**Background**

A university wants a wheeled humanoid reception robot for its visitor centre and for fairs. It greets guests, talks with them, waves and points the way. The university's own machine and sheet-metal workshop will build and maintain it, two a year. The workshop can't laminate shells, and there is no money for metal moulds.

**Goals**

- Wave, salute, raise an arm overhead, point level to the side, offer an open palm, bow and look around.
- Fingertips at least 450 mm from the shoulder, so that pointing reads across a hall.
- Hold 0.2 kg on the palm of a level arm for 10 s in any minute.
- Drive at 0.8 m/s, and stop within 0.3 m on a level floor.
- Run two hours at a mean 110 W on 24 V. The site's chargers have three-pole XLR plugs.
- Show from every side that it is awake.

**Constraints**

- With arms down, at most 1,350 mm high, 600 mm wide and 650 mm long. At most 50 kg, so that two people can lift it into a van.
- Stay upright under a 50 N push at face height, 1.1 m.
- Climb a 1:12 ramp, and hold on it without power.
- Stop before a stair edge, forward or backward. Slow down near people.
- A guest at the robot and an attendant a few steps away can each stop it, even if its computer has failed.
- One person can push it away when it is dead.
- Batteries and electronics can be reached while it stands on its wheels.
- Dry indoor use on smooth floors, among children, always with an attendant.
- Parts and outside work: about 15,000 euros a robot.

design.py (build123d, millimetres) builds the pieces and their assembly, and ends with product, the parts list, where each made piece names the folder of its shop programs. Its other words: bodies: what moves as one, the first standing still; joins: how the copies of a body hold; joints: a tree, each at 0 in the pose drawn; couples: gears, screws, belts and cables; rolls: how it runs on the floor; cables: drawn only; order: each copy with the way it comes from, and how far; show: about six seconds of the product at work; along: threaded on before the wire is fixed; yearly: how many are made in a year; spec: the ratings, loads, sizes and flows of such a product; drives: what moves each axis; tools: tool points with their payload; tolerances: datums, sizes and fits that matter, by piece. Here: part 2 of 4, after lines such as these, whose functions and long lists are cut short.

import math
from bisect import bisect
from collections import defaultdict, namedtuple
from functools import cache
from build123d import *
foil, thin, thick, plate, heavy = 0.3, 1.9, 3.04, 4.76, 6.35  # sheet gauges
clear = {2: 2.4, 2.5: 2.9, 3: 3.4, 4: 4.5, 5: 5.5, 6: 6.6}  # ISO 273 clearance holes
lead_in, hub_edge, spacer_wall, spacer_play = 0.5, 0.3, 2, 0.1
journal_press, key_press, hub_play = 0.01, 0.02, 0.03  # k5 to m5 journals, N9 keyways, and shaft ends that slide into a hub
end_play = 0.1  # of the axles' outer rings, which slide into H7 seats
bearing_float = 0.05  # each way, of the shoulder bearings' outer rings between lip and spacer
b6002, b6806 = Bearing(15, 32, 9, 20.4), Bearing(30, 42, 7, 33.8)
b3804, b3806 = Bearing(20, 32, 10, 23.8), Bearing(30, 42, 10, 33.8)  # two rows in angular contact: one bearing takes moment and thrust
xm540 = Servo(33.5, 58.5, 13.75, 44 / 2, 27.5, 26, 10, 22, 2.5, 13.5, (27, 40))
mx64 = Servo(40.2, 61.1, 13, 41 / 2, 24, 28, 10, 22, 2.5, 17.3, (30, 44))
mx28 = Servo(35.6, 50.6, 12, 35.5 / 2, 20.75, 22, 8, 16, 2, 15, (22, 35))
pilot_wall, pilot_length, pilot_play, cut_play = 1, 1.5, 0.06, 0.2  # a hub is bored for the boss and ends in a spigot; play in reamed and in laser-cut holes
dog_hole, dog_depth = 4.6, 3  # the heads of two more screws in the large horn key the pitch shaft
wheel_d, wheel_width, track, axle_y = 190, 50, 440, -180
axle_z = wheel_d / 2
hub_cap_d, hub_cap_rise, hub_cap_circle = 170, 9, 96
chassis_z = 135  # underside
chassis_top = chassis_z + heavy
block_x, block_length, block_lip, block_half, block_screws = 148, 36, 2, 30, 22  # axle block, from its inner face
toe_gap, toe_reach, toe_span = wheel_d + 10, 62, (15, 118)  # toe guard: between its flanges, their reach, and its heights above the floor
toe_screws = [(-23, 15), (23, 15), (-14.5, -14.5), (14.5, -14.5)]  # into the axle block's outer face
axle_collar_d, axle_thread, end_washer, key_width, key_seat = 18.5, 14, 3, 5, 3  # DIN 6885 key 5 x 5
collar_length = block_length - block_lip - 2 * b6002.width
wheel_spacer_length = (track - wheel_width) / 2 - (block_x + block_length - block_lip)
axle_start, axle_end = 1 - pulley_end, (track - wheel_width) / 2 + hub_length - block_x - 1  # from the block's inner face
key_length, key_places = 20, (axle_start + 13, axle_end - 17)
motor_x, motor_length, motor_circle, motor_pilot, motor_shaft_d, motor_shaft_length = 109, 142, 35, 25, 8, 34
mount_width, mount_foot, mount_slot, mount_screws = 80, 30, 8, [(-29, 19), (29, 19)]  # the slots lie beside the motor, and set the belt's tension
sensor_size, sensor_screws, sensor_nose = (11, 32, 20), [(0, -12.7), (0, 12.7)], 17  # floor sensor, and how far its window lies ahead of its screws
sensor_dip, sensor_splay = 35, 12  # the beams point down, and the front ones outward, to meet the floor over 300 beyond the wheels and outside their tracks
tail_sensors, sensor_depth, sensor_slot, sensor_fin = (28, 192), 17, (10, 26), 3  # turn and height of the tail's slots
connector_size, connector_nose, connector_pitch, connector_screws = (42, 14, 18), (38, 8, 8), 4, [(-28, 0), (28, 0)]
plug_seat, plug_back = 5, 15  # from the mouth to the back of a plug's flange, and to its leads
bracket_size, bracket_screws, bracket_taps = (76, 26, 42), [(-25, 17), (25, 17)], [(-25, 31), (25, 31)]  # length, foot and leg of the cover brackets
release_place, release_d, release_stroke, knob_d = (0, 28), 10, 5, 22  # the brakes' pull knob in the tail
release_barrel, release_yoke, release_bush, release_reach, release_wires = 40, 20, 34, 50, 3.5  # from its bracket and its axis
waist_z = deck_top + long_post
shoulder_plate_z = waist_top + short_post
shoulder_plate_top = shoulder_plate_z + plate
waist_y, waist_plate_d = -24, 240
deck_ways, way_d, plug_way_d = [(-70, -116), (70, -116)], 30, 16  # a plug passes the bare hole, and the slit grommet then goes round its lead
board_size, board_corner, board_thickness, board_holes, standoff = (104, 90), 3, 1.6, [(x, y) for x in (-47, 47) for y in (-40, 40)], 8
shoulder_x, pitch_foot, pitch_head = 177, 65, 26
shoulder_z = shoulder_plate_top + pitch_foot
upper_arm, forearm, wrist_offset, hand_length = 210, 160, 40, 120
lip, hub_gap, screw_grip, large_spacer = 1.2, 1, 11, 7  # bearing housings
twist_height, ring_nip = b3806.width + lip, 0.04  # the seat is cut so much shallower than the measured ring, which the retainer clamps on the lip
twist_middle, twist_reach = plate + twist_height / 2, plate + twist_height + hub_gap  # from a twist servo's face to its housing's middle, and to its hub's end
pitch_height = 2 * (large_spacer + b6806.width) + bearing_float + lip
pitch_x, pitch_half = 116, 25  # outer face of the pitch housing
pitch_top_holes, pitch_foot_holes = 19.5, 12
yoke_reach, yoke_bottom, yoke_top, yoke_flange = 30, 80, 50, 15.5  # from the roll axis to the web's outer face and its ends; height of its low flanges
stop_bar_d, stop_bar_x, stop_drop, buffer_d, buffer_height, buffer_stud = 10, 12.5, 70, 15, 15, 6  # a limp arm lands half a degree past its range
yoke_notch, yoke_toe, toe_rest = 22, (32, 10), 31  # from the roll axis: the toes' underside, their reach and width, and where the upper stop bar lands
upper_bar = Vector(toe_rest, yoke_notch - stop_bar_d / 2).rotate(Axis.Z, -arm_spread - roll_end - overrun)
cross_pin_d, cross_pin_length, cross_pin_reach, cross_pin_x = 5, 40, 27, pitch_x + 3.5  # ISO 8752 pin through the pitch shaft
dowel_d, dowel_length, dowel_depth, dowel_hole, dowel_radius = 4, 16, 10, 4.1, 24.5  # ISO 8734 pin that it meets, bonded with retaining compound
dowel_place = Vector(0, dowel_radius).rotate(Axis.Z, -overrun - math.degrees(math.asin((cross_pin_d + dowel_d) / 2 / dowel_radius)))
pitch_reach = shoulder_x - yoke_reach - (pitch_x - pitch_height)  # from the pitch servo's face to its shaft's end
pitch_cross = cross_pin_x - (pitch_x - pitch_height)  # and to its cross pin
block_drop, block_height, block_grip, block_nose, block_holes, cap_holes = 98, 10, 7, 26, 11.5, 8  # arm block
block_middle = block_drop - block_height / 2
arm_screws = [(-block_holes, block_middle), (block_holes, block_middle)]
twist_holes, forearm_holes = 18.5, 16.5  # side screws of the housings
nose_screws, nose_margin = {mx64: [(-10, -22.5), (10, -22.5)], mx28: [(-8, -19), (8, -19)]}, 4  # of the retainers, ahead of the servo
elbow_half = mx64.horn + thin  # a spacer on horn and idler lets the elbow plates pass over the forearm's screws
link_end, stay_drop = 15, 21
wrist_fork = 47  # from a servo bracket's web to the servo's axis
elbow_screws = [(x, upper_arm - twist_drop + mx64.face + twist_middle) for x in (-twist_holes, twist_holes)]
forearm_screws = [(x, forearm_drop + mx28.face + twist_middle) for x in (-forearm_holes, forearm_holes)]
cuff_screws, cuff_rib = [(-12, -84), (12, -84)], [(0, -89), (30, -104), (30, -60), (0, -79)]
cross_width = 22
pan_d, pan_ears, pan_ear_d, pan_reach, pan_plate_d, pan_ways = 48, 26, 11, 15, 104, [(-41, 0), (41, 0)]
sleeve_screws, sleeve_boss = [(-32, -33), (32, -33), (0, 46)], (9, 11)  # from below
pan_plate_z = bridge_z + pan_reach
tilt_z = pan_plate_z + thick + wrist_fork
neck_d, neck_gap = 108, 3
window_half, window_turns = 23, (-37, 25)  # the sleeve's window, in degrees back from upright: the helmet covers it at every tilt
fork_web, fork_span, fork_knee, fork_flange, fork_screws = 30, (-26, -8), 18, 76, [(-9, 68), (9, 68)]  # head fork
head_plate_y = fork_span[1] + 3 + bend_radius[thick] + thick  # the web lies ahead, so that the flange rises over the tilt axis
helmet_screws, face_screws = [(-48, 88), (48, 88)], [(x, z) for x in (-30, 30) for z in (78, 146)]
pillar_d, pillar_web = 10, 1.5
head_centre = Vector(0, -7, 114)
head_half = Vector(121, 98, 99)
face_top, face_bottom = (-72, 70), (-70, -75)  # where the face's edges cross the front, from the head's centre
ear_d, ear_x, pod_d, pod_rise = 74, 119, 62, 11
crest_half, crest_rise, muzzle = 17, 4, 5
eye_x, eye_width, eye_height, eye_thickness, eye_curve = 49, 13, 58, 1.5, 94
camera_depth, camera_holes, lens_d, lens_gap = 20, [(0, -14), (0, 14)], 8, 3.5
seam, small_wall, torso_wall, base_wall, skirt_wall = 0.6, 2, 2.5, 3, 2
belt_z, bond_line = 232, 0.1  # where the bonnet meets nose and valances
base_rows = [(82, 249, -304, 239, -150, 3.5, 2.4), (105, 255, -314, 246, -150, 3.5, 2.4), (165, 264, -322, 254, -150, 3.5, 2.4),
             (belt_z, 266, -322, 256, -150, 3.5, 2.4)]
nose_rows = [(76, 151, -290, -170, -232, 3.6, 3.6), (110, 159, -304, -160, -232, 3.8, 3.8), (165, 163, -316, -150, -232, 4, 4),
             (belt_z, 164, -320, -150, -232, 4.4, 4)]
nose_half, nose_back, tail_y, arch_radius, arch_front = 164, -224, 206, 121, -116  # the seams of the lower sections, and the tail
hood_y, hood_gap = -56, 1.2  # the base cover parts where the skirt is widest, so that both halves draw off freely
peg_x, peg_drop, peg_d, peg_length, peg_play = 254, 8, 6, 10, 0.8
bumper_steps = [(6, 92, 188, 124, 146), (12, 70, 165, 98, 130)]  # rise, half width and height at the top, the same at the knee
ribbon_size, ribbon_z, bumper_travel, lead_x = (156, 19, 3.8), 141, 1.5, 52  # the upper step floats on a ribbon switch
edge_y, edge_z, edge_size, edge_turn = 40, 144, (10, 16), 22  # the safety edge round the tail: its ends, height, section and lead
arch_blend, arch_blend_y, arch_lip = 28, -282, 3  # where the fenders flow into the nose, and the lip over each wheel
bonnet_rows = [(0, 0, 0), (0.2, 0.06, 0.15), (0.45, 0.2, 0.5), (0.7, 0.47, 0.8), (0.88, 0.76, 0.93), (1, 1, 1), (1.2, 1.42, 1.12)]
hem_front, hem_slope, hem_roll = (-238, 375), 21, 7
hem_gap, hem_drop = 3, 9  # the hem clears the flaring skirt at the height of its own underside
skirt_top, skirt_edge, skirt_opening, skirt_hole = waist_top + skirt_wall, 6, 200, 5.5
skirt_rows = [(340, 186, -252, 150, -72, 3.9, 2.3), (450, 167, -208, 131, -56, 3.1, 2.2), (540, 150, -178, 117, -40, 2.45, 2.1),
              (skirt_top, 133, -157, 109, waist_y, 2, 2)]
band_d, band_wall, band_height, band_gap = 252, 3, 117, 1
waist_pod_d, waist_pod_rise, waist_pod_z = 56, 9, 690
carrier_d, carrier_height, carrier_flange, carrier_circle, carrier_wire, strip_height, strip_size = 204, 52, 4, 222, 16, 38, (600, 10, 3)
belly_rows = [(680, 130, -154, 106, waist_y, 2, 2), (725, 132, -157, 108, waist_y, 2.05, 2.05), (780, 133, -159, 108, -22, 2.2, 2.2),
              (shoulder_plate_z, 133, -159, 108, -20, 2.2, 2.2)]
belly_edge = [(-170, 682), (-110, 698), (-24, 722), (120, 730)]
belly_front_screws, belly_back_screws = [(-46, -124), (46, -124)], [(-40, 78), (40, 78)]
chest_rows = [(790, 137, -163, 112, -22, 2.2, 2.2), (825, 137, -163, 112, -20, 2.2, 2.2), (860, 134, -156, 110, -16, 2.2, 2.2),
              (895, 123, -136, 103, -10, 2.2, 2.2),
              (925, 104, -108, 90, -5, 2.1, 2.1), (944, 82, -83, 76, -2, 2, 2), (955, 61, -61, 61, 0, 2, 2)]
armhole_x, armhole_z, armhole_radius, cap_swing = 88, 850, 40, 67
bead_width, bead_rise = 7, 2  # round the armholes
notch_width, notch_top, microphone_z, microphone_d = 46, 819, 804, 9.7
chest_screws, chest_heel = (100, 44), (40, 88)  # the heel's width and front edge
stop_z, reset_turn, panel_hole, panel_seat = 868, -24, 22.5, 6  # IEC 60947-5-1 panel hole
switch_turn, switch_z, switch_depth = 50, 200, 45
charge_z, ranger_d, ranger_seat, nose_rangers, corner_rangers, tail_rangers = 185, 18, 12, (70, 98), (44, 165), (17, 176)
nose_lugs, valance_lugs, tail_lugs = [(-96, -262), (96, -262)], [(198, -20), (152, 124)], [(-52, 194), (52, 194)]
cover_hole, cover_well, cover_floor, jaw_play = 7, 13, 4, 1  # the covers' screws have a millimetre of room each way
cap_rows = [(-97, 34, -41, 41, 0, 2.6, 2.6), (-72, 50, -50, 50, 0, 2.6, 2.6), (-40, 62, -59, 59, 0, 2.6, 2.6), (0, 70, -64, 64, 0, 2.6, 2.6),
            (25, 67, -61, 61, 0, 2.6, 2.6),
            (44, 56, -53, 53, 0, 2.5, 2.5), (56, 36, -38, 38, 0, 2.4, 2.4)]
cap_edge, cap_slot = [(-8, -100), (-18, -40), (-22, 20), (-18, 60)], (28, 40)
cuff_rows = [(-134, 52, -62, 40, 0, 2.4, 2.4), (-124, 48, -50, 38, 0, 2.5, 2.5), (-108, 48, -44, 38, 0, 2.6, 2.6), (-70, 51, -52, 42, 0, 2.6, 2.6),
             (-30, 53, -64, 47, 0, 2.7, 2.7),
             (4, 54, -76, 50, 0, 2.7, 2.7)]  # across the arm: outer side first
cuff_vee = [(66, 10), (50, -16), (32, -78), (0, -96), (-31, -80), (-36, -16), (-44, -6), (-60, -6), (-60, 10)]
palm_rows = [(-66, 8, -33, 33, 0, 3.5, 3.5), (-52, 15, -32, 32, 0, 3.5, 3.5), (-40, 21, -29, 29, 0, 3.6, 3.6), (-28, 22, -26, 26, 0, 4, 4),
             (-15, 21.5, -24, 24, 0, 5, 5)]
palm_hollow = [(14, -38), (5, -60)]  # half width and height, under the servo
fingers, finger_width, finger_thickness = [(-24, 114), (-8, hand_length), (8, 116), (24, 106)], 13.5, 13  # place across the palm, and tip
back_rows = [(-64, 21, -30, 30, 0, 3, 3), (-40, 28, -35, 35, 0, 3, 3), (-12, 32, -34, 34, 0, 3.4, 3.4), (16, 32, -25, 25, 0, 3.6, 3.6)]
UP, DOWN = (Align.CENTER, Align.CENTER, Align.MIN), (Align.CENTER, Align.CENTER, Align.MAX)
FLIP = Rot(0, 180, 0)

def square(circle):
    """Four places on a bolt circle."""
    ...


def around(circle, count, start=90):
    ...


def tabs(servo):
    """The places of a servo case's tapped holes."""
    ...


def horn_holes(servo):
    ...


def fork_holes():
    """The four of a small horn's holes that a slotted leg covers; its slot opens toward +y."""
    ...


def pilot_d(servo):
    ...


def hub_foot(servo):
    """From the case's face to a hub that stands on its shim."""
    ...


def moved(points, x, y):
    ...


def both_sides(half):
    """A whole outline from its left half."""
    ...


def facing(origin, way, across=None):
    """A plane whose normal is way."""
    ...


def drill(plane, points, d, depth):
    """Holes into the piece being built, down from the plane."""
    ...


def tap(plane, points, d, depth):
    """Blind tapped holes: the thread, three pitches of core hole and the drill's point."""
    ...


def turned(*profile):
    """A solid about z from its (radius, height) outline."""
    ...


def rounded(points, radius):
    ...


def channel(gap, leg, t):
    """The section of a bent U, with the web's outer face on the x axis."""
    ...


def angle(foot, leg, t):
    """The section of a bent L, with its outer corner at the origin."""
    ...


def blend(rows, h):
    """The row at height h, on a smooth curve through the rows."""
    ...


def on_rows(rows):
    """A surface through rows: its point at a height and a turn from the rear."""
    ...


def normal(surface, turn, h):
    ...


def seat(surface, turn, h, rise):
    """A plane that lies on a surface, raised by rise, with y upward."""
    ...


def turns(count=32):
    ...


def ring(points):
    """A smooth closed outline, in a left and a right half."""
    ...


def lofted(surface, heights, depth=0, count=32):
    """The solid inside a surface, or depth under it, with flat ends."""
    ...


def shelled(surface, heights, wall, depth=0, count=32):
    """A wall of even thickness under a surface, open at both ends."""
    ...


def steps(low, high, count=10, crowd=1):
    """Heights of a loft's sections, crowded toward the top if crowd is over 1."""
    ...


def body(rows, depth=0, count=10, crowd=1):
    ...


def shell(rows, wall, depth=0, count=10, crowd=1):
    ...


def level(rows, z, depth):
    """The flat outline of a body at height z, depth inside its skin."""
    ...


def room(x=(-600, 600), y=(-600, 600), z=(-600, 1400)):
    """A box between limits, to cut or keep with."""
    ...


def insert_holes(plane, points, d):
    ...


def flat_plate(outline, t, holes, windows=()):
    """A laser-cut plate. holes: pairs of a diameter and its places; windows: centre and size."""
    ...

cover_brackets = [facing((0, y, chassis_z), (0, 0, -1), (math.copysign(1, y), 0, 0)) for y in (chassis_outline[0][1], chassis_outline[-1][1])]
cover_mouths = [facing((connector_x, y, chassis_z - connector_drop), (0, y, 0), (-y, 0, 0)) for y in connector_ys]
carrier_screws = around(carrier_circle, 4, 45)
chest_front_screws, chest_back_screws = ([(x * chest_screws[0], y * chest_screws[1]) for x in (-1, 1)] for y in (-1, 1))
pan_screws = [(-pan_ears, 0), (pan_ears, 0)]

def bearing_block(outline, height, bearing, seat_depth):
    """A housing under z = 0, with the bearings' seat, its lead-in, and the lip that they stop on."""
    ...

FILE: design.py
def make_axle():
    r, journal, c = (b6002.bore - hub_play) / 2, (b6002.bore + journal_press) / 2, lead_in
    collar, seats_end = (b6002.width, b6002.width + collar_length), block_length - block_lip
    with BuildPart() as p:
        add(turned((0, axle_start), (r - c, axle_start), (r, axle_start + c), (r, 0), (journal, c), (journal, collar[0]),
                   (axle_collar_d / 2, collar[0]), (axle_collar_d / 2, collar[1]),
                   (journal, collar[1]), (journal, seats_end - c), (r, seats_end), (r, axle_end - c), (r - c, axle_end), (0, axle_end)))
        for end in (Plane.XY.offset(axle_end), Plane(FLIP).offset(-axle_start)):
            tap(end, [(0, 0)], 6, axle_thread)
        with BuildSketch(Plane.XZ.offset(key_seat - b6002.bore / 2)):
            with Locations(*((0, z) for z in key_places)):
                SlotOverall(key_length, key_width - key_press, rotation=90)
        extrude(amount=-key_width, mode=Mode.SUBTRACT)
    return p.part


def spacer(bore, outside, length):
    with BuildPart() as p:
        with BuildSketch():
            Circle(outside / 2)
            Circle(bore / 2, mode=Mode.SUBTRACT)
        extrude(amount=length)
        chamfer(p.edges().filter_by(GeomType.CIRCLE).group_by(SortBy.RADIUS)[-1], 0.3)
    return p.part


def make_axle_spacer():
    return spacer(b6002.outside - 2 * spacer_wall, b6002.outside - spacer_play, collar_length - end_play)


def make_wheel_spacer():
    return spacer(b6002.bore + spacer_play, 20, wheel_spacer_length)


def make_toe_guard():
    """Keeps feet from the tyre, before and behind it; its web lies on the axle block at z = 0, and x runs up from the axle."""
    low, high = toe_span
    with BuildPart() as p:
        extrude(Plane.YZ.offset(low - axle_z) * channel(toe_gap, toe_reach, thick), high - low)
        fillet(p.edges().filter_by(Axis.Y).group_by(Axis.Z)[-1], 6)
        drill(Plane.XY.offset(thick), [(0, 0)], b6002.outside - 4, thick)
        drill(Plane.XY.offset(thick), [(y, x) for x, y in toe_screws], clear[4], thick)
    return p.part


def make_motor_mount():
    """The foot lies on z = 0 along +y; the motor's face bears on the inner side of the upright."""
    drop = chassis_z - axle_z
    with BuildPart() as p:
        extrude(Plane.YZ * angle(mount_foot, drop + 24, thick), mount_width / 2, both=True)
        fillet(p.edges().filter_by(Axis.Y).group_by(Axis.Z)[-1], 10)
        drill(Plane.XZ, [(0, drop)], motor_pilot + 0.3, thick)
        drill(Plane.XZ, moved(square(motor_circle), 0, drop), clear[4], thick)
        with BuildSketch(), Locations(*mount_screws):
            SlotCenterToCenter(mount_slot, clear[5])
        extrude(amount=thick, mode=Mode.SUBTRACT)
    return p.part


# ================================================================ arms and neck


def servo_housing(outline, height, bearing, servo, screws, grip, nip=0):
    """A bearing block with counterbored holes for the screws of a servo that stands over z = 0."""
    with BuildPart() as p:
        add(bearing_block(outline, height, bearing, height - lip - nip))
        drill(Plane.XY, screws, clear[servo.screw], height)
        drill(Plane.XY.offset(-grip), screws, 2 * servo.screw + 0.2, height)
    return p.part


def make_pitch_housing():
    """Two bearings carry the overhung arm"""
    with BuildPart() as p:
        add(servo_housing(rounded(both_sides([(pitch_half, -pitch_head), (pitch_half, pitch_foot)]), 2), pitch_height, b6806, xm540, tabs(xm540),
                          screw_grip))
        tap(facing((0, -pitch_head, -pitch_height / 2), (0, -1, 0)), [(-pitch_top_holes, 0), (pitch_top_holes, 0)], 4, 9)
        tap(facing((0, pitch_foot, -pitch_height / 2), (0, 1, 0)), [(-pitch_foot_holes, 0), (pitch_foot_holes, 0)], 4, 9)
        # the stop dowel goes into whichever of these is in front
        drill(Plane(FLIP).offset(pitch_height), both_sides([(dowel_place.X, dowel_place.Y)]), dowel_hole, dowel_depth)
    return p.part


def twist_housing(half, bearing, servo, holes):
    outline = rounded(both_sides([(half, nose_screws[servo][0][1] - nose_margin), (half, servo.tab_rows[0] + 5)]), 2)
    with BuildPart() as p:
        add(servo_housing(outline, twist_height, bearing, servo, tabs(servo)[::2], screw_grip - plate, ring_nip))
        drill(Plane.XY, nose_screws[servo], 3, twist_height)
        for side in (1, -1):
            tap(facing((side * half, 0, -twist_height / 2), (side, 0, 0)), [(-holes, 0), (holes, 0)], 3, 6)
    return p.part


def make_twist_housing():
    return twist_housing(elbow_half, b3806, mx64, twist_holes)


def make_forearm_housing():
    return twist_housing(mx64.face, b3804, mx28, forearm_holes)


def twist_retainer(bearing, servo):
    """Clamps the bearing's outer ring all round, and carries the servo, which so gives only torque"""
    half, tail, (near, far) = bearing.outside / 2 + 3.5, servo.tab_x + 4.5, servo.tab_rows
    x, y = nose_screws[servo][1]
    outline = rounded(both_sides([(x + 2, y - nose_margin), (half, y + 6), (tail, far + 4.5)]), 4)
    holes = [(bearing.outside - 2 * spacer_wall, [(0, 0)]), (clear[3], nose_screws[servo]), (clear[servo.screw], tabs(servo))]
    return flat_plate(outline, plate, holes, [(0, (near + far) / 2 - 1.5, 2 * servo.tab_x - 10, far - near + 2)])


def make_twist_retainer():
    return twist_retainer(b3806, mx64)


def make_forearm_retainer():
    return twist_retainer(b3804, mx28)


def make_pan_housing():
    """An oval flange, fitted with its lip upward, which clamps the bearing's outer ring on the neck bridge"""
    lean = math.acos((pan_d - pan_ear_d) / 2 / pan_ears)
    flank = [(x + d / 2 * math.cos(lean), d / 2 * math.sin(lean)) for x, d in ((pan_ears, pan_ear_d), (0, pan_d))]
    with BuildSketch() as outline:
        with BuildLine():
            for side in (1, -1):
                (x, y), (u, v) = flank
                ThreePointArc((side * x, -y), (side * (pan_ears + pan_ear_d / 2), 0), (side * x, y))
                ThreePointArc((-u, side * v), (0, side * pan_d / 2), (u, side * v))
                Line((side * x, y), (side * u, v))
                Line((side * x, -y), (side * u, -v))
        make_face()
    with BuildPart() as p:
        add(bearing_block(outline.sketch, twist_height, b3806, b3806.width - ring_nip))
        drill(Plane.XY, pan_screws, 3, twist_height)
    return p.part


def make_arm_block():
    """Joins the upper arm's plates, and carries the shoulder cap and, at z = 0, the twist hub"""
    half = xm540.horn
    with BuildPart() as p:
        extrude(rounded([(-18, -half), (18, -half), (block_nose, -14), (block_nose, 14), (18, half), (-18, half)], 2), -block_height)
        drill(Plane.XY, square(mx64.circle), clear[2.5], block_height)
        drill(Plane.XY.offset(-block_grip), square(mx64.circle), 2 * mx64.screw + 0.2, block_height)
        drill(Plane.XY, [(0, 0)], pilot_d(mx64), block_height)
        for side in (1, -1):
            tap(facing((0, side * half, -block_height / 2), (0, side, 0)), [(-block_holes, 0), (block_holes, 0)], 3, 6)
        tap(facing((block_nose, 0, -block_height / 2), (1, 0, 0)), [(-cap_holes, 0), (cap_holes, 0)], 3, 6)
    return p.part


def hub(bearing, servo, length, shoulder, relief=None):
    """A journal that stands on a horn's shim at z = 0, bored through for its boss and screw.

    shoulder: the heights between which it is thicker; above relief the bearings slide.
    """
    r, collar, pin, bore, c = (bearing.bore + journal_press) / 2, bearing.bore / 2 + 1.5, (pilot_d(servo) - pilot_play) / 2, servo.boss / 2, hub_edge
    low = [(r - lead_in, 0), (r, lead_in), (r, shoulder[0]), (collar, shoulder[0])] if shoulder[0] else [(collar - c, 0), (collar, c)]
    step, tip = ([(r, relief), (r - 0.1, relief + 1)], r - 0.1) if relief else ([], r)
    high = [(r, shoulder[1]), *step, (tip, length - lead_in), (tip - lead_in, length)] if shoulder[1] < length else []
    with BuildPart() as p:
        add(turned((bore, c), (bore + c, 0), *low, (collar, shoulder[1]), *high,
                   (pin, length), (pin, length + pilot_length - c), (pin - c, length + pilot_length), (bore, length + pilot_length)))
        drill(Plane.XY.offset(length), square(servo.circle), clear[servo.screw] - 0.2, length)
    return p.part


dog_screws = around(xm540.circle, 2)


def make_pitch_shaft():
    foot = hub_foot(xm540)
    with BuildPart() as p:
        add(hub(b6806, xm540, pitch_reach - foot, (0, large_spacer - foot), 2 * (large_spacer + b6806.width) - foot))
        end = Plane.XY.offset(pitch_reach - foot)
        drill(end, square(xm540.circle), 5, pitch_reach - foot - screw_grip)
        tap(end, around(xm540.circle, 4), 4, 8)
        drill(Plane(FLIP), dog_screws, dog_hole, dog_depth)
        drill(Plane.XZ.offset(b6806.bore), [(0, pitch_cross - foot)], cross_pin_d, 2 * b6806.bore)
    return p.part


def make_twist_hub():
    return hub(b3806, mx64, twist_reach - hub_foot(mx64), (0, plate - hub_foot(mx64)))


def make_forearm_hub():
    return hub(b3804, mx28, twist_reach - hub_foot(mx28), (0, plate - hub_foot(mx28)))


def make_pan_hub():
    foot = hub_foot(mx28)
    return hub(b3806, mx28, pan_reach - foot, (thick + b3806.width - foot, pan_reach - foot))


def make_large_spacer():
    return spacer(b6806.outside - 2 * spacer_wall, b6806.outside - spacer_play, large_spacer - bearing_float)


def make_inner_spacer():
    """The second shoulder bearing is pressed home against it"""
    return spacer(b6806.bore + spacer_play, b6806.race, large_spacer)


def case_shim(servo):
    """A bent fork is two shims wider than its servo, which so slides in freely; shims are added or left out to suit the bends"""
    outline = rounded(both_sides([(servo.tab_x + 3.5, servo.tab_rows[0] - 4), (servo.tab_x + 3.5, servo.tab_rows[1] + 3.5)]), 2)
    return flat_plate(outline, foil, [(clear[servo.screw], tabs(servo))])


def make_yoke_shim():
    return case_shim(xm540)


def make_bracket_shim():
    return case_shim(mx28)


def horn_washer(servo, t):
    return flat_plate(Face(Wire.make_circle(servo.horn_d / 2)), t, [(clear[servo.screw], horn_holes(servo)), (servo.boss + cut_play, [(0, 0)])])




def make_horn_shim():
    return horn_washer(mx28, foil)


def make_large_horn_shim():
    """The middle and the large horn have the same boss and holes."""
    return horn_washer(mx64, foil)


def make_elbow_spacer():
    return horn_washer(mx64, thin)


def make_shoulder_yoke():
    """Its web is screwed to the pitch shaft at z = 0, and reaches down to the roll's buffer; x runs up along the roll servo."""
    tip, low = yoke_reach + xm540.width / 2 + 3, -yoke_bottom - 20
    toe, high = yoke_notch + yoke_toe[1], yoke_top + 20
    with BuildPart() as p:
        extrude(Plane.YZ.offset(-yoke_bottom) * channel(2 * (xm540.face + foil), yoke_reach + yoke_toe[0], thick), yoke_bottom + yoke_top)
        with BuildSketch(Plane.XZ):  # room for the horn and the idler, and a toe on each flange
            add(rounded([(low, yoke_flange), (yoke_notch, yoke_flange), (yoke_notch, tip + 40), (low, tip + 40)], 14))
            add(rounded([(toe, tip), (high, tip), (high, tip + 40), (toe, tip + 40)], 4))
        extrude(amount=40, both=True, mode=Mode.SUBTRACT)
        drill(Plane.XZ.offset(40), [(y, yoke_reach + x) for x, y in tabs(xm540)], clear[2.5], 80)
        drill(Plane.XY.offset(thick), around(xm540.circle, 4), clear[4], thick)
        drill(Plane.XY.offset(thick), [(0, 0)], pilot_d(xm540) + cut_play, thick)
        drill(Plane.XY.offset(thick), [(-stop_drop, 0)], 4, thick)
    return p.part


def link_plate(half_outline, servo, holes, windows, more=()):
    """A side link whose round end is screwed to a horn at the origin."""
    with BuildSketch() as outline:
        add(Face(Wire.make_polygon(both_sides([(link_end, 0), *half_outline]))))
        fillet(outline.vertices().filter_by(lambda v: v.Y > 1), 4)
        Circle(link_end)
    return flat_plate(outline.sketch, thick, [(clear[2.5], square(servo.circle)), (servo.boss + cut_play, [(0, 0)]), (clear[3], holes), *more], windows)


def make_upper_arm_plate():
    bars = both_sides([(stop_bar_x, stop_drop), (upper_bar.X, -upper_bar.Y)])
    return link_plate([(18, 24), (18, block_drop)], xm540, arm_screws, [(0, 55, 12, 48)], [(3, [(0, stay_drop)]), (clear[4], bars)])


def make_elbow_plate():
    top = elbow_screws[0][1]
    return link_plate([(link_end, 58), (24, top - 12), (24, top + 5)], mx64, elbow_screws, [(0, 34, 14, 28), (0, 77, 18, 38)])


def make_forearm_plate():
    holes = [(clear[2.5], tabs(mx64)), (clear[3], forearm_screws), (3, [(y, -z) for y, z in cuff_screws])]
    return flat_plate(rounded(both_sides([(22, 24), (22, forearm_screws[0][1] + 5)]), 4), thick, holes, [(0, 54, 22, 46)])


def make_servo_bracket():
    """Holds a small servo by its tail, at the wrists and the neck."""
    leg = wrist_fork - mx28.tab_rows[0] + 5
    with BuildPart() as p:
        extrude(Plane.YZ * channel(2 * (mx28.face + foil), leg, thin), mx28.tab_x + 4, both=True)
        fillet(p.edges().filter_by(Axis.Y).group_by(Axis.Z)[-1], 3)
        drill(Plane.XZ.offset(30), [(x, wrist_fork - y) for x, y in tabs(mx28)], clear[2], 60)
        drill(Plane.XY.offset(thin), square(mx28.circle), clear[2], thin)
        drill(Plane.XY.offset(thin), [(0, 0)], pilot_d(mx28) + cut_play, thin)
    return p.part


def fork_eyes(plane):
    """Through both legs of the fork being built: the slot that slides over a small horn's boss, open toward the plane's +y, and the screws' holes."""
    with BuildSketch(plane, mode=Mode.PRIVATE) as eyes:
        SlotCenterPoint((0, mx28.horn_d / 2), (0, 0), mx28.boss + cut_play)
        with Locations(*fork_holes()):
            Circle(clear[2] / 2)
    extrude(eyes.sketch, 2 * mx28.horn, both=True, mode=Mode.SUBTRACT)


def horn_fork(reach, half, t):
    """A U whose round-ended legs take a small servo's horn and idler, reach above the web's outer face."""
    with BuildPart() as p:
        extrude(Plane.YZ * channel(2 * (mx28.horn + foil), reach + half, t), half, both=True)
        with BuildSketch(Plane.XZ):
            with Locations((0, reach - 40)):
                SlotCenterToCenter(80, 2 * half, rotation=90)
        extrude(amount=40, both=True, mode=Mode.INTERSECT)
        fork_eyes(facing((0, 0, reach), (0, -1, 0)))
    return p.part


def make_wrist_cross():
    """One blank with two legs bent up to the pitch servo and two down to the yaw servo."""
    fork, a, b = horn_fork((wrist_offset + thin) / 2, cross_width / 2, thin), cross_width / 2, cross_width / 2 + 4
    with BuildPart() as p:
        add(fork)
        add(Pos(0, 0, thin) * Rot(0, 0, 90) * FLIP * fork)
        with BuildSketch():
            Polygon(*both_sides([(a, -b), (b, -a), (b, a), (a, b)]), align=None)
        extrude(amount=thin)
        drill(Plane.XY.offset(thin), [(0, 0)], 12, thin)
    return p.part


def make_head_fork():
    """Its legs reach down and back to the tilt servo, and a flange at the back of its web stands up to the head plate"""
    (front, rear), r = fork_span, mx28.horn_d / 2 + 1
    leg = [(front, 2 * fork_web), (front, fork_knee - 6), (-r, -r + 2), (r, -r + 2), (r, r - 3), (rear, fork_knee), (rear, 2 * fork_web)]
    with BuildPart() as p:
        extrude(facing((0, 0, thick), (0, 1, 0)) * channel(2 * (mx28.horn + foil), fork_web + thick + r, thick), 40, both=True)
        extrude(Plane.YZ * Pos(0, -fork_web) * rounded(leg, 5), 40, both=True, mode=Mode.INTERSECT)
        fork_eyes(facing((0, 0, -fork_web), (-1, 0, 0)))
        extrude(Plane((0, head_plate_y, 0), (0, -1, 0), (-1, 0, 0)) * angle(14, fork_flange - fork_web, thick), 15, both=True)
        drill(Plane.XZ.offset(10), moved(fork_screws, 0, -fork_web), clear[3], 40)
    return p.part


def make_pan_plate():
    holes = [(clear[2], square(mx28.circle)), (pilot_d(mx28) + cut_play, [(0, 0)]), (clear[3], sleeve_screws), (plug_way_d, pan_ways)]
    return flat_plate(Face(Wire.make_circle(pan_plate_d / 2)), thick, holes)


def make_head_plate():
    outline = rounded(both_sides([(18, 60), (56, 80), (56, 100), (38, 154)]), 6)
    return flat_plate(outline, thick, [(3, fork_screws), (clear[3], helmet_screws + face_screws)], [(0, 112, 56, 52)])


def make_servo_board():
    """Fuses and feeds the seven servo branches, and bridges USB to their RS-485 bus"""
    return flat_plate(rounded(both_sides([(board_size[0] / 2, -board_size[1] / 2), (board_size[0] / 2, board_size[1] / 2)]), board_corner),
                      board_thickness, [(3.2, board_holes)])


# ================================================================ base cover
# It slides off in two: front bonnet, nose and fender rails forward; rear bonnet, valances and tail backward.


@cache
def hem(turn):
    """Where the bonnet's upper edge meets the skirt: a plane that rises to the rear."""
    z = hem_front[1]
    for _ in range(25):
        p = on_rows(skirt_rows)(turn, z)
        z = hem_front[1] + (p.Y - hem_front[0]) * math.tan(math.radians(hem_slope))
    way = normal(on_rows(skirt_rows), turn, z)
    return p, Vector(way.X, way.Y).normalized()


def on_bonnet(turn, h):
    """From the belt line in and up to the hem, where its flanks and back roll over toward the skirt."""
    foot, (top, out) = on_rows(base_rows)(turn, belt_z), hem(turn)
    rise, (_, front, rear) = top.Z - belt_z, blend(bonnet_rows, h)
    share = rear + (front - rear) * (1 + math.tanh(-3.5 * math.cos(turn))) / 2
    below = (1 - h) * rise / hem_roll
    roll = hem_roll * share * math.cos(turn / 2) ** 2 * (1 - math.exp(-below) if below > 0 else below)
    p = foot + (top - foot) * share + out * roll
    return Vector(p.X, p.Y, belt_z + rise * h)


bonnet_steps = steps(0, 1, 16, 1.5)


def hem_outline():
    points = [(on_rows(skirt_rows)(turn, hem(turn)[0].Z - hem_drop), hem(turn)[1]) for turn in turns()]
    return ring([Vector(p.X, p.Y) + out * hem_gap for p, out in points])


@cache
def bonnet():
    with BuildPart() as p:
        add(shelled(on_bonnet, bonnet_steps, base_wall))
        extrude(Face(hem_outline()), waist_z, dir=(0, 0, 1), mode=Mode.SUBTRACT)
    return p.part


def bonnet_half(way):
    with BuildPart() as p:
        add(bonnet())
        add(room(y=(hood_y + way * hood_gap / 2, way * 400)), mode=Mode.INTERSECT)
    return p.part


def make_front_bonnet():
    return bonnet_half(-1)


def make_rear_bonnet():
    return bonnet_half(1)


def skirt_form(depth, low):
    with BuildPart() as p:
        add(lofted(on_rows(skirt_rows), steps(low, skirt_top - depth), depth))
        fillet(p.faces().sort_by(Axis.Z)[-1].edges(), skirt_edge - depth)
    return p.part


def make_skirt():
    """Hangs by its top flange on the waist plate, and hides only posts and cables."""
    with BuildPart() as p:
        add(skirt_form(0, skirt_rows[0][0]))
        add(skirt_form(skirt_wall, skirt_rows[0][0] - 10), mode=Mode.SUBTRACT)
        top = Plane((0, waist_y, skirt_top))
        drill(top, [(0, 0)], skirt_opening, skirt_wall)
        drill(top, carrier_screws, skirt_hole, skirt_wall)
    return p.part


def belt_flange(outer, inner):
    """The ledge that the bonnet is bonded to, and the lip that locates it."""
    with BuildPart() as p:
        extrude(Face(level(base_rows, belt_z, outer), [level(base_rows, belt_z, inner)]), 4, dir=(0, 0, -1))
        extrude(Face(level(base_rows, belt_z, base_wall + 2), [level(base_rows, belt_z, base_wall + 4.5)]), 4, dir=(0, 0, 1))
    return p.part


def cover_lugs(rows, points, way, jaws=()):
    """Lugs that slide on to the chassis plate and reach out to the wall, each with a web; a jaw slides under the plate."""
    with BuildPart() as p:
        for x, y in points:
            with Locations(Plane((x, y, chassis_top), way, (0, 0, 1))):
                with Locations((60, 0, 0)):
                    Box(136, 16, 6, align=UP)
                with Locations((68, 0, 0)):
                    Box(120, 3, 34, align=UP)
                if (x, y) in jaws:
                    with Locations((60, 0, -heavy - jaw_play)):
                        Box(136, 16, 8, align=DOWN)
        add(body(rows, base_wall / 2, 6), mode=Mode.INTERSECT)
    return p.part


def cover_seat(bracket):
    """The outer face of a cover bracket's leg, on which bracket_taps are the screws' places."""
    return bracket * Plane.XZ.location


def cover_bosses(rows, bracket):
    """From the wall of the piece being built in to a cover bracket, with a well for each screw and its washer."""
    plane = Plane(cover_seat(bracket.location))
    with BuildPart() as bosses:
        with Locations(*(plane.location * Pos(p) for p in bracket_taps)):
            Cylinder(cover_well / 2 + 2.5, 90, align=UP)
        add(body(rows, base_wall / 2, 6), mode=Mode.INTERSECT)
    add(bosses.part)
    drill(plane.offset(cover_floor + 90), bracket_taps, cover_well, 90)
    drill(plane.offset(cover_floor), bracket_taps, cover_hole, cover_floor)


def plug_bosses(rows, mouth):
    """From the wall of the piece being built in to its cover plug."""
    plane = Plane(mouth.offset(plug_seat).location * FLIP)
    with BuildPart() as bosses:
        with Locations(*(plane.location * Pos(p) for p in connector_screws)):
            Cylinder(4.5, 90, align=DOWN)
        add(body(rows, base_wall / 2, 6), mode=Mode.INTERSECT)
    add(bosses.part)
    insert_holes(plane, connector_screws, 3)


def panel_pad(plane, d, hole, depth=panel_seat):
    """A flat seat on a curved wall."""
    with Locations(plane):
        Cylinder(d / 2, depth, align=DOWN)
    drill(plane.offset(5), [(0, 0)], d - 1, 5)
    drill(plane, [(0, 0)], hole, depth + 4)


def nose_seats():
    front = blend(nose_rows, nose_rangers[1])[2]
    return [facing((x, front + 1, nose_rangers[1]), (0, -1, 0)) for x in (-nose_rangers[0], nose_rangers[0])]


def corner_seats():
    """These rangers look outward, across the tyres' tracks."""
    return [seat(on_rows(nose_rows), 180 + turn, corner_rangers[1], 1) for turn in (corner_rangers[0], -corner_rangers[0])]


def ribbon_seat():
    return facing((lead_x, blend(nose_rows, ribbon_z)[2] - bumper_steps[0][0], ribbon_z), (0, -1, 0))


def edge_seat():
    return seat(on_rows(base_rows), edge_turn, edge_z, 0)


def tail_seats():
    return [seat(on_rows(base_rows), turn, tail_rangers[1], 1) for turn in (-tail_rangers[0], tail_rangers[0])]


def tail_beams():
    """Where the rear floor sensors' beams leave the tail, left and right."""
    return [Plane(seat(on_rows(base_rows), turn, tail_sensors[1], 0).location * Rot(sensor_dip, 0, 0)) for turn in (-tail_sensors[0], tail_sensors[0])]


def fin_face(beam, side):
    """The outer face of the fin that holds a rear floor sensor, on which sensor_screws are the screws' places."""
    return Plane(beam.location * Pos(-side * (sensor_size[0] / 2 + sensor_fin), 0, -sensor_depth - sensor_nose) * Rot(0, -side * 90, 0))


def release_seat():
    """The inner face of the rear cover bracket's leg, looking out of the tail."""
    return Plane(cover_seat(cover_brackets[1].location) * Pos(*release_place, -thick))


def switch_seat():
    return seat(on_rows(base_rows), switch_turn, switch_z, 1)


def charge_seat():
    return seat(on_rows(base_rows), 0, charge_z, 1)


def bumper_step(step, wall, sunk=0, inset=0):
    """A wall under the face of one of the bumper's steps."""
    rise, top_half, top, knee_half, knee = step
    outline = rounded(both_sides([(knee_half - inset, 116 + rise / 3 + inset), (knee_half - inset, knee), (top_half - inset, top - inset)]), 4 - inset)
    with BuildPart(mode=Mode.PRIVATE) as p:
        add(shell(nose_rows, wall, sunk - rise, 6))
        extrude(Plane.XZ.offset(250) * outline, 100, mode=Mode.INTERSECT)
    return p.part

def make_nose():
    with BuildPart() as p:
        add(shell(nose_rows, base_wall, count=6))
        add(bumper_step(bumper_steps[0], 7))
        add(belt_flange(0.5, 40) & room(x=(-nose_half + 4, nose_half - 4), y=(-400, nose_back)))
        add(cover_lugs(nose_rows, nose_lugs, (0, -1, 0)))
        add(room(y=(nose_back, 600)), mode=Mode.SUBTRACT)
        cover_bosses(nose_rows, cover_brackets[0])
        plug_bosses(nose_rows, cover_mouths[0])
        for plane in nose_seats() + corner_seats():
            panel_pad(plane, ranger_d + 10, ranger_d + 0.5, ranger_seat)
        drill(ribbon_seat().offset(5), [(0, 0)], 8, 20)
    return p.part


def make_bumper():
    """The foremost part of the base: a touch presses it on to the ribbon switch that it is bonded to."""
    (low, *_), step = bumper_steps
    with BuildPart() as p:
        add(bumper_step(step, step[0] - low - bumper_travel))
        add(bumper_step(step, 6, small_wall, 2), mode=Mode.SUBTRACT)
    return p.part


peg_plane = facing((peg_x, arch_front, belt_z - peg_drop), (0, 1, 0))


@cache
def make_left_fender_rail():
    """Rims the bonnet's edge over the wheel, blends the arch into the nose, and ends in a peg that the valance holds."""
    r, x, z = peg_d / 2, nose_half + seam, belt_z - 4
    with BuildPart() as p:
        add(belt_flange(-arch_lip, 14) & room(x=(nose_half - 4 + seam, 400), y=(-400, arch_front - hood_gap)))
        with BuildPart():
            extrude(Face(level(base_rows, belt_z, 8)), 4, dir=(0, 0, -1))
            add(room(x=(x, x + arch_blend + 2), y=(-400, nose_back)), mode=Mode.INTERSECT)
        with BuildSketch(Plane.XZ.offset(-nose_back)):
            with Locations((x, z)):
                Rectangle(arch_blend + 2, arch_blend, align=(Align.MIN, Align.MAX))
            with Locations((x + arch_blend + 2, z - arch_blend - 1)):
                Circle(arch_blend, mode=Mode.SUBTRACT)
        extrude(amount=nose_back - arch_blend_y)
        with Locations(peg_plane.offset(-hood_gap)):
            Box(14, 2 * peg_drop, 24, align=DOWN)
            add(turned((0, 0), (r, 0), (r, peg_length - 3), (r - 1.5, peg_length), (0, peg_length)))
    return p.part


def make_right_fender_rail():
    with BuildPart() as p:
        add(make_left_fender_rail().mirror(Plane.YZ))
    return p.part


@cache
def valance_ring():
    with BuildPart() as p:
        add(shell(base_rows, base_wall, count=6))
        add(belt_flange(base_wall / 2, 12))
    return p.part


@cache
def valance():
    with BuildPart() as p:
        add(valance_ring() & room(x=(0, 400), y=(arch_front, tail_y)))
        add(cover_lugs(base_rows, valance_lugs, (1, 0, 0), valance_lugs[:1]))
        with Locations(peg_plane.location * Pos(1.5, 0)):
            Box(17, 2 * peg_drop, peg_length + 2, align=UP)
        drill(peg_plane.offset(peg_length + 2), [(0, 0)], peg_d + peg_play, peg_length + 2)
        add(room(y=(-400, hood_y), z=(belt_z - hood_gap, 400)), mode=Mode.SUBTRACT)  # the front bonnet slides over here
        with BuildSketch(Plane.YZ):  # wheel arch
            with Locations((axle_y, axle_z - 50)):
                SlotCenterToCenter(100, 2 * arch_radius, rotation=90)
        extrude(amount=400, mode=Mode.SUBTRACT)
    return p.part


def make_left_valance():
    return valance()


def make_right_valance():
    with BuildPart() as p:
        add(valance().mirror(Plane.YZ))
        panel_pad(switch_seat(), 46, panel_hole)
    return p.part


def make_tail():
    """Carries the charging socket, two rangers and two floor sensors"""
    with BuildPart() as p:
        add(valance_ring() & room(y=(tail_y, 400)))
        add(cover_lugs(base_rows, tail_lugs, (0, 1, 0)))
        cover_bosses(base_rows, cover_brackets[1])
        plug_bosses(base_rows, cover_mouths[1])
        drill(release_seat().offset(release_reach), [(0, 0)], knob_d + 3, 20)
        for side, beam in zip((1, -1), tail_beams()):
            with BuildPart():
                with Locations(fin_face(beam, side).location * Pos(side * 30, 0)):
                    Box(70, sensor_size[1] + 2, sensor_fin, align=DOWN)
                add(body(base_rows, base_wall / 2, 6), mode=Mode.INTERSECT)
            drill(fin_face(beam, side), sensor_screws, clear[3], sensor_fin)
            with BuildSketch(beam):
                RectangleRounded(*sensor_slot, 3)
            extrude(amount=sensor_depth, both=True, mode=Mode.SUBTRACT)
        panel_pad(charge_seat(), 36, panel_hole)
        drill(edge_seat().offset(2), [(0, 0)], 8, 8)
        for plane in tail_seats():
            panel_pad(plane, ranger_d + 10, ranger_d + 0.5, ranger_seat)
    return p.part


def make_hub_cap():
    r = hub_cap_d / 2
    with BuildPart() as p:
        with BuildSketch(Plane.XZ):
            with BuildLine():
                RadiusArc((0, hub_cap_rise), (r - 3, 3.5), ((r - 3) ** 2 + (hub_cap_rise - 3.5) ** 2) / (2 * (hub_cap_rise - 3.5)))
                RadiusArc((r - 3, 3.5), (r, 0.5), 3.2)
                Polyline((r, 0.5), (r - 3, 0.5), (r - 4, 1.4))
                RadiusArc((r - 4, 1.4), (0, hub_cap_rise - small_wall), -((r - 4) ** 2 + (hub_cap_rise - 3.4) ** 2) / (2 * (hub_cap_rise - 3.4)))
                Line((0, hub_cap_rise - small_wall), (0, hub_cap_rise))
            make_face()
        revolve(axis=Axis.Z)
        with Locations(*around(hub_cap_circle, 3)):
            Cylinder(6.5, 6, align=UP)
        drill(Plane.XY.offset(hub_cap_rise), around(hub_cap_circle, 3), 8.4, hub_cap_rise - 3)
        drill(Plane.XY.offset(hub_cap_rise), around(hub_cap_circle, 3), clear[4], hub_cap_rise)
    return p.part


# ================================================================ waist and torso


def make_light_band():
    """Opal strip, rolled hot; each of the two halves is bonded to a half of the belly, and comes off with it."""
    with BuildPart() as p:
        with BuildSketch():
            Circle(band_d / 2)
            Circle(band_d / 2 - band_wall, mode=Mode.SUBTRACT)
            split(bisect_by=Plane.YZ.offset(band_gap / 2))
        extrude(amount=band_height)
    return p.part


def make_waist_pod():
    """A low dome, saddled to sit on the light band's front half, and flat where the rear half slides under it."""
    r = waist_pod_d / 2
    with BuildPart() as p:
        with BuildSketch(Plane.XZ):
            for radius, rise, mode in ((r, waist_pod_rise, Mode.ADD), (r - 5, waist_pod_rise - 2.5, Mode.SUBTRACT)):
                with BuildLine():
                    EllipticalCenterArc((0, 0), radius, rise, start_angle=0, arc_size=90)
                    Polyline((radius, 0), (radius, -waist_pod_rise), (0, -waist_pod_rise), (0, rise))
                make_face(mode=mode)
        revolve(axis=Axis.Z)
        with Locations((0, 0, -band_d / 2 - 1)):
            Cylinder(band_d / 2, 2 * waist_pod_d, rotation=(90, 0, 0), mode=Mode.SUBTRACT)
        add(room(x=(0, waist_pod_d), z=(-20, -0.3)), mode=Mode.SUBTRACT)
    return p.part


def make_led_carrier():
    """Clamps the skirt, backs the light band's foot and carries the strip; two of these halves make the ring"""
    r, rim = carrier_d / 2, band_d / 2 - band_wall - band_gap
    with BuildPart() as p:
        add(turned((r - small_wall, 0), (rim, 0), (rim, carrier_flange - 1), (rim - 1, carrier_flange), (r, carrier_flange), (r, carrier_height),
                   (r - small_wall, carrier_height)))
        split(bisect_by=Plane.ZX.offset(seam / 2))
        drill(Plane.XY.offset(carrier_flange), [p for p in carrier_screws if p[1] > 0], clear[4], carrier_flange)
        drill(Plane.XZ.offset(6 - r), [(0, carrier_wire)], 12, 8)
    return p.part


@cache
def belly():
    ledge = skirt_top + band_gap + band_height + bond_line
    with BuildPart() as p:
        add(shell(belly_rows, torso_wall, count=7))
        extrude(Face(level(belly_rows, ledge, torso_wall / 2), [Wire.make_circle(band_d / 2 - 6, Plane((0, waist_y, ledge)))]), 3, dir=(0, 0, 1))  # the light band is bonded here
        with BuildSketch(Plane.YZ):
            with BuildLine():
                Spline(*belly_edge)
                Polyline(belly_edge[-1], (belly_edge[-1][0], 660), (belly_edge[0][0], 660), belly_edge[0])
            make_face()
        extrude(amount=200, both=True, mode=Mode.SUBTRACT)
    return p.part


def belly_half(way, screws):
    with BuildPart() as p:
        add(belly() & room(y=(waist_y + way * seam / 2, way * 400)))
        with BuildPart():
            with Locations(*((x, y + way * 22, shoulder_plate_z) for x, y in screws)):
                Box(16, 60, 11, align=DOWN)
            extrude(Face(level(belly_rows, shoulder_plate_z, torso_wall / 2)), 20, dir=(0, 0, -1), mode=Mode.INTERSECT)
        insert_holes(Plane.XY.offset(shoulder_plate_z), screws, 4)
    return p.part


def microphone_seat():
    return facing((0, chest_rows[0][2], microphone_z), (0, -1, 0))


def make_belly_front():
    with BuildPart() as p:
        add(belly_half(-1, belly_front_screws))
        with BuildPart():  # the tongue that fills the chest's notch
            add(shell(belly_rows, 5, -4, 7))
            extrude(Plane.XZ.offset(100) * notch(seam, chest_rows[0][0] - 4), 100, mode=Mode.INTERSECT)
        drill(microphone_seat().offset(1), [(0, 0)], microphone_d + 0.4, 12)
    return p.part


def make_belly_back():
    return belly_half(1, belly_back_screws)


def notch(gap, low):
    half = notch_width / 2 - gap
    return rounded(both_sides([(half + 1, low), (half - 1, notch_top - gap)]), 5)


def armholes(margin):
    with BuildPart(mode=Mode.PRIVATE) as p:
        with BuildSketch(Plane.XZ):
            with Locations((armhole_x + 100, armhole_z + 100), (-armhole_x - 100, armhole_z + 100)):
                RectangleRounded(200 + 2 * margin, 200 + 2 * margin, armhole_radius + margin)
        extrude(amount=200, both=True)
        for side in (1, -1):  # the shoulder caps swing here
            with Locations(facing((side * shoulder_x, 0, shoulder_z), (side, 0, 0))):
                Cylinder(cap_swing + margin, shoulder_x - pitch_x + 6, align=DOWN)
    return p.part


@cache
def chest():
    with BuildPart() as p:
        add(shell(chest_rows, torso_wall, count=14, crowd=1.4))
        with BuildPart():
            add(shell(chest_rows, bead_rise + torso_wall / 2, -bead_rise, 14, 1.4))
            add(armholes(bead_width), mode=Mode.INTERSECT)
        drill(Plane.XY.offset(tilt_z), [(0, 0)], neck_d + 2 * neck_gap + 2, 60)
        add(armholes(0), mode=Mode.SUBTRACT)
    return p.part


def chest_half(way, screws):
    with BuildPart() as p:
        add(chest() & room(y=(way * seam / 2, way * 400)))
        with BuildPart():  # shelves that lie on the shoulder plate
            with Locations(*((math.copysign(abs(x) + 20, x), y + way * 20, shoulder_plate_top) for x, y in screws)):
                Box(60, 60, 4, align=UP)
            extrude(Face(level(chest_rows, shoulder_plate_top, torso_wall / 2)), 4, dir=(0, 0, 1), mode=Mode.INTERSECT)
        drill(Plane.XY.offset(shoulder_plate_top + 4), screws, clear[4], 4)
    return p.part


def stop_seat():
    return seat(on_rows(chest_rows), 0, stop_z, 1)


def reset_seat():
    return seat(on_rows(chest_rows), reset_turn, stop_z, 1)


def make_chest_front():
    with BuildPart() as p:
        add(chest_half(-1, chest_front_screws))
        extrude(Plane.XZ.offset(100) * notch(0, chest_rows[0][0] - 20), 100, mode=Mode.SUBTRACT)
    return p.part


def make_chest_back():
    with BuildPart() as p:
        add(chest_half(1, chest_back_screws))
        with BuildPart():  # a heel behind its centre of mass, so that it stands on the plate with its screws out
            extrude(Face(level(chest_rows, shoulder_plate_top, torso_wall / 2)), 4, dir=(0, 0, 1))
            add(room(x=(-chest_heel[0] / 2, chest_heel[0] / 2), y=(chest_heel[1], 200)), mode=Mode.INTERSECT)
        for plane in (stop_seat(), reset_seat()):  # stop and reset buttons
            panel_pad(plane, 36, panel_hole)
    return p.part


# ================================================================ arm covers and hands: x points outward


def screw_wells(plane, points, d, clip, floor=3, wall=2):
    """Bosses that stand on the plane and reach the wall of the piece being built, with a well for each screw."""
    with BuildPart() as bosses:
        with Locations(*(plane.location * Pos(p) for p in points)):
            Cylinder(d + wall, 90, align=UP)
        add(clip, mode=Mode.INTERSECT)
    add(bosses.part)
    drill(plane.offset(floor + 90), points, 2 * d + 0.6, 90)
    drill(plane.offset(floor), points, clear[d], floor)


cap_stay = facing((0, xm540.horn + thick, -stay_drop), (0, 1, 0))  # its third screw, from the rear


@cache
def make_left_shoulder_cap():
    """Half an egg, open toward the chest, and slotted on top for the roll servo's tail."""
    with BuildPart() as p:
        add(shell(cap_rows, small_wall, count=14, crowd=1.3))
        top = cap_rows[-1][0]
        extrude(Face(level(cap_rows, top, small_wall / 2)), small_wall, dir=(0, 0, -1))
        inside = body(cap_rows, small_wall / 2, 14, 1.3)
        screw_wells(facing((block_nose, 0, -block_middle), (1, 0, 0)), [(-cap_holes, 0), (cap_holes, 0)], 3, inside)
        screw_wells(cap_stay, [(0, 0)], 3, inside, wall=5)
        with BuildSketch(Plane.XZ):
            with BuildLine():
                Spline(*cap_edge)
                Polyline(cap_edge[-1], (-100, cap_edge[-1][1]), (-100, cap_edge[0][1]), cap_edge[0])
            make_face()
        extrude(amount=100, both=True, mode=Mode.SUBTRACT)
        extrude(Plane.YZ * rounded(both_sides([(cap_slot[0], cap_slot[1]), (cap_slot[0], 90)]), 8), 100, both=True, mode=Mode.SUBTRACT)
    return p.part


def make_right_shoulder_cap():
    with BuildPart() as p:
        add(make_left_shoulder_cap().mirror(Plane.XZ))
    return p.part


def cuff_half(way):
    across = Rot(0, 0, 90)
    with BuildPart() as p:
        add(across * shell(cuff_rows, small_wall, count=16))
        extrude(Plane.XZ * Face(Wire.make_polygon(cuff_vee)), 100, both=True, mode=Mode.SUBTRACT)
        add(room(x=(way * seam / 2, way * 200)), mode=Mode.INTERSECT)
        plane = Plane((way * (mx64.face + thick), 0, 0), (0, way, 0), (way, 0, 0))
        inside = across * body(cuff_rows, small_wall / 2, 16)
        with BuildPart():  # ribs spread a knock from the bosses into the wall
            for y, _ in cuff_screws:
                extrude(Face(Wire.make_polygon([(plane.origin.X + way * (x + 4), y, z) for x, z in cuff_rib])), small_wall / 2, both=True)
            add(inside, mode=Mode.INTERSECT)
        screw_wells(plane, cuff_screws, 3, inside)
    return p.part


def make_outer_cuff():
    return cuff_half(1)


def make_inner_cuff():
    return cuff_half(-1)


def finger(points, width):
    """Phalanges through the knuckles, in a plane across the palm."""
    with BuildPart() as p:
        for k, (a, b) in enumerate(zip(points, points[1:])):
            with BuildPart():
                with BuildSketch(Plane.XZ):
                    SlotCenterPoint((Vector(a) + Vector(b)) / 2, b, finger_thickness - 1.2 * k)
                link = extrude(amount=width / 2 - 0.6 * k, both=True)
                fillet([e for f in link.faces().filter_by(Plane.XZ) for e in f.edges()], 3)
    return p.part


hand_plane = Plane((mx28.face, 0, 0), (0, 1, 0), (1, 0, 0))
hand_screws = [(x, -y) for x, y in tabs(mx28)]


@cache
def make_left_hand():
    """A fixed, open hand round the yaw servo, whose axis is at the origin."""
    with BuildPart() as p:
        add(body(palm_rows, count=6))
        for y, tip in fingers:
            add(Pos(0, y, 0) * finger([(0, -62), (4, -86), (5, -(tip + 83) / 2), (3, 5 - tip)], finger_width))
        add(Pos(-3, -24, -36) * Rot(-24, 0, 0) * finger([(0, 0), (0, -26), (-2, -44)], finger_width + 1))
        add(room((-mx28.face - 0.3, mx28.face), (-mx28.width / 2 - 0.3, mx28.width / 2 + 0.3), (mx28.nose - mx28.length - 0.5, 0)),
            mode=Mode.SUBTRACT)
        extrude(Plane.XZ * Face(Wire.make_polygon(both_sides(palm_hollow))), mx28.width / 2 - 1, both=True, mode=Mode.SUBTRACT)
        add(room((-7, 7), (0, 40), (-33, 0)), mode=Mode.SUBTRACT)  # for the plug
        drill(hand_plane.offset(12), hand_screws, 8.4, 10)
        drill(hand_plane.offset(2), hand_screws, clear[2], 2)
    return p.part


def make_right_hand():
    with BuildPart() as p:
        add(make_left_hand().mirror(Plane.XZ))
    return p.part


def make_hand_back():
    with BuildPart() as p:
        add(shell(back_rows, small_wall, count=6))
        with BuildSketch(Plane.XZ):
            Polygon((10, -70), (40, -70), (40, 20), (27, 20), (14, -20), align=None)
        extrude(amount=60, both=True, mode=Mode.INTERSECT)
        with BuildPart():
            with Locations(*(hand_plane.offset(2).location * Pos(p) for p in hand_screws)):
                Cylinder(3.5, 20, align=UP)
            add(body(back_rows, small_wall / 2, 6), mode=Mode.INTERSECT)
        drill(hand_plane.offset(24), hand_screws, 4.4, 20)
        drill(hand_plane.offset(4), hand_screws, clear[2], 2)
    return p.part


# ================================================================ neck and head: the origin is on the tilt axis


def make_neck_sleeve():
    """A tube that ends in a ball about the tilt axis."""
    r, foot = neck_d / 2, pan_plate_z + thick - tilt_z
    with BuildPart() as p:
        with BuildSketch(Plane.XZ):
            for radius, low, mode in ((r, foot, Mode.ADD), (r - small_wall, foot + 3, Mode.SUBTRACT)):
                with BuildLine():
                    Polyline((0, radius), (0, low), (radius, low), (radius, 0))
                    RadiusArc((radius, 0), (0, radius), -radius)
                make_face(mode=mode)
        revolve(axis=Axis.Z)
        with BuildSketch(Plane.YZ):
            Polygon((0, 0), *(Vector(0, 2 * r).rotate(Axis.Z, -turn) for turn in reversed(window_turns)), align=None)
        extrude(amount=window_half, both=True, mode=Mode.SUBTRACT)
        extrude(Plane.XY.offset(foot) * rounded(both_sides([(36, -25), (36, 25)]), 4), 3, mode=Mode.SUBTRACT)
        drill(Plane.XY.offset(foot + 3), pan_ways, plug_way_d + 4, 3)
        with Locations(*((x, y, foot) for x, y in sleeve_screws)):
            Cylinder(sleeve_boss[0] / 2, sleeve_boss[1], align=UP)
        insert_holes(Plane(Pos(0, 0, foot) * FLIP), sleeve_screws, 3)
    return p.part


def on_head(turn, h):
    """A wide oval from ear to ear, full at the chin, with a low muzzle under the eyes."""
    c, s, a = math.cos(turn), math.sin(turn), math.radians(h)
    r = math.cos(a) * (1 + 0.06 * (2 * s * c) ** 2 * (c < 0))
    swell = muzzle * math.exp(-(h / 17) ** 2 - ((math.degrees(turn) - 114) / 13) ** 2)
    return head_centre + Vector(head_half.X * math.sin(a), -(head_half.Y * r + swell) * s, (head_half.Z * r + swell) * c)


head_steps = steps(-74, 74, 15)


@cache
def head_shell():
    return shelled(on_head, head_steps, small_wall, count=40)


@cache
def head_room():
    return lofted(on_head, head_steps, small_wall / 2, 40)


def visor(gap):
    """The face's share of the head, seen from the side: a wedge that opens forward from the ear."""
    r = ear_d / 2 + 1 + gap
    with BuildSketch() as s:
        with BuildLine():
            ThreePointArc((0, -r), (r, 0), (0, r))
            top = TangentArc((0, r), (face_top[0], face_top[1] + gap), tangent=(-1, 0.12))
            bottom = TangentArc((0, -r), (face_bottom[0], face_bottom[1] - gap), tangent=(-1, -0.2))
            Polyline(top @ 1, top @ 1 + (-40, 36), bottom @ 1 + (-40, -32), bottom @ 1)
        make_face()
    return Plane.YZ * Pos(head_centre.Y, head_centre.Z) * s.sketch


def ear_seat(side):
    return facing(head_centre + (side * ear_x, 0, 0), (side, 0, 0))


def eye_seat(side):
    h = side * math.degrees(math.asin(eye_x / head_half.X))
    return seat(on_head, 88, h, -0.2)


def camera_seat():
    """Behind the left eye, and square to the head, so that the camera looks where the face does"""
    return facing(eye_seat(1).origin + (0, camera_depth, 0), (0, -1, 0))


def eye_shell(width, height, outside, inside):
    """A slot-shaped piece of a cylinder that follows the face."""
    with BuildPart() as p:
        with BuildSketch(Plane.YZ):
            with Locations((0, -eye_curve)):
                Circle(eye_curve + outside)
                Circle(eye_curve - inside, mode=Mode.SUBTRACT)
        extrude(amount=width, both=True)
        with BuildSketch(Plane.XY.offset(10)):
            SlotOverall(height, width, rotation=90)
        extrude(amount=-30, mode=Mode.INTERSECT)
    return p.part


def make_eye():
    """Smoked acrylic: black from outside, and clear enough for the camera."""
    return eye_shell(eye_width, eye_height, 0, eye_thickness)


def make_face_shell():
    with BuildPart() as p:
        add(head_shell())
        extrude(visor(0), 150, both=True, mode=Mode.INTERSECT)
        for side in (1, -1):
            with Locations(ear_seat(side)):
                add(turned((pod_d / 2 - 5, 0), (pod_d / 2 - 5, -6), (ear_d / 2 - 3, -9), (ear_d / 2, -9), (ear_d / 2, -2), (ear_d / 2 - 2, 0)))
            drill(ear_seat(side), [(0, 0)], pod_d - 10, 20)
            with Locations(eye_seat(side)):
                add(eye_shell(eye_width + 5, eye_height + 5, -1.2, 5))
                add(eye_shell(eye_width + 0.8, eye_height + 0.8, 6, eye_thickness + 0.1), mode=Mode.SUBTRACT)
                add(eye_shell(eye_width - 3, eye_height - 10, 6, 8), mode=Mode.SUBTRACT)
        (_, low), (x, high) = face_screws[0], face_screws[-1]
        with BuildPart():  # four pillars back to the head plate, webbed into one channel
            with Locations(*(Plane.XZ.offset(-head_plate_y).location * Pos(p) for p in face_screws)):
                Cylinder(pillar_d / 2, 150, align=UP)
            with BuildSketch(Plane.XZ.offset(12 - head_plate_y)):
                with Locations((-x, (low + high) / 2), (x, (low + high) / 2)):
                    Rectangle(pillar_web, high - low)
                with Locations((0, high)):
                    Rectangle(2 * x, pillar_web)
            extrude(amount=130)
            add(head_room(), mode=Mode.INTERSECT)
        insert_holes(facing((0, head_plate_y, 0), (0, 1, 0)), [(x, -z) for x, z in face_screws], 3)
        with Locations(*(eye_seat(1).offset(-10).location * Pos(p) for p in camera_holes)):  # bridges over the eye's window
            Box(eye_width + 3, 7, 4.5, align=UP)
        with Locations(*(camera_seat().location * Pos(p) for p in camera_holes)):
            Cylinder(3, 12, align=UP)
        drill(camera_seat().offset(7), camera_holes, 1.75, 7)
        drill(camera_seat().offset(camera_depth - 1), [(0, 0)], lens_d + 1, 10)
    return p.part


def make_helmet():
    """Crown, back and chin in one shell."""
    back = facing((0, head_plate_y + thick, 0), (0, 1, 0))
    with BuildPart() as p:
        add(head_shell())
        add(shelled(on_head, steps(-crest_half, crest_half, 5), crest_rise + small_wall / 2, -crest_rise, 40) & room(z=(head_centre.Z + 10, 400)))
        extrude(visor(seam), 150, both=True, mode=Mode.SUBTRACT)
        Sphere(neck_d / 2 + neck_gap, rotation=(0, 90, 0), mode=Mode.SUBTRACT)
        with BuildPart():
            with Locations(*(back.location * Pos(x, -z) for x, z in helmet_screws)):
                Cylinder(4.5, 90, align=UP)
            add(head_room(), mode=Mode.INTERSECT)
        insert_holes(Plane.XZ.offset(-head_plate_y - thick), helmet_screws, 3)
        screw_wells(back, [(x, -z) for x, z in face_screws], 3, head_room(), 4)
    return p.part


def make_ear_pod():
    r = pod_d / 2
    with BuildPart() as p:
        with BuildSketch(Plane.XZ):
            with BuildLine():
                EllipticalCenterArc((0, 0), r, pod_rise, start_angle=0, arc_size=90)
                Polyline((r, 0), (r - 5.4, 0), (r - 5.4, -4), (r - 6, -4.6), (r - 7.2, -4.6), (r - 7.2, 0))
                EllipticalCenterArc((0, 0), r - 7.2, pod_rise - small_wall, start_angle=0, arc_size=90)
                Line((0, pod_rise - small_wall), (0, pod_rise))
            make_face()
        revolve(axis=Axis.Z)
    return p.part


# ================================================================ putting it together

places, bodies, joins, joints, drives, couples, tools, cables = defaultdict(list), defaultdict(list), [], [], [], [], [], []
bodies["frame"] = []
X, Y, Z = Vector(1, 0, 0), Vector(0, 1, 0), Vector(0, 0, 1)


def at(origin, way=Z, across=None):
    return facing(origin, way, across).location


def point(place, *p):
    return [round(v, 3) for v in (place * Pos(*p) if p else place).position]


def heading(place, way):
    return [round(v, 5) for v in (place * Pos(Vector(way))).position - place.position]


def enter(link, piece, place):
    places[piece].append(place)
    bodies[link].append(name := f"{piece}-{len(places[piece])}")
    return name


def put(bench, link, piece, place, way=Z, travel=120):
    """One copy goes to its place on a link; way is where it comes from, in its own coordinates."""
    bench.append({"put": [name := enter(link, piece, place)], "from": heading(place, way), "travel": travel})
    return name


def put_all(bench, link, piece, face, points, travel=60):
    """Copies that go straight down on to a face."""
    bench.append({"put": (names := [enter(link, piece, face * Pos(p)) for p in points]), "from": heading(face, Z), "travel": travel})
    return names


def put_group(bench, name, aside, way, travel=150):
    bench += [{"group": name, "steps": aside}, {"put": ["@" + name], "from": list(way), "travel": travel}]


def put_unit(bench, parts, way, travel=120):
    """The fixed and moving parts of one bought unit: (link, piece, place) each."""
    bench.append({"put": (names := [enter(*part) for part in parts]), "from": heading(parts[0][2], way), "travel": travel})
    return names
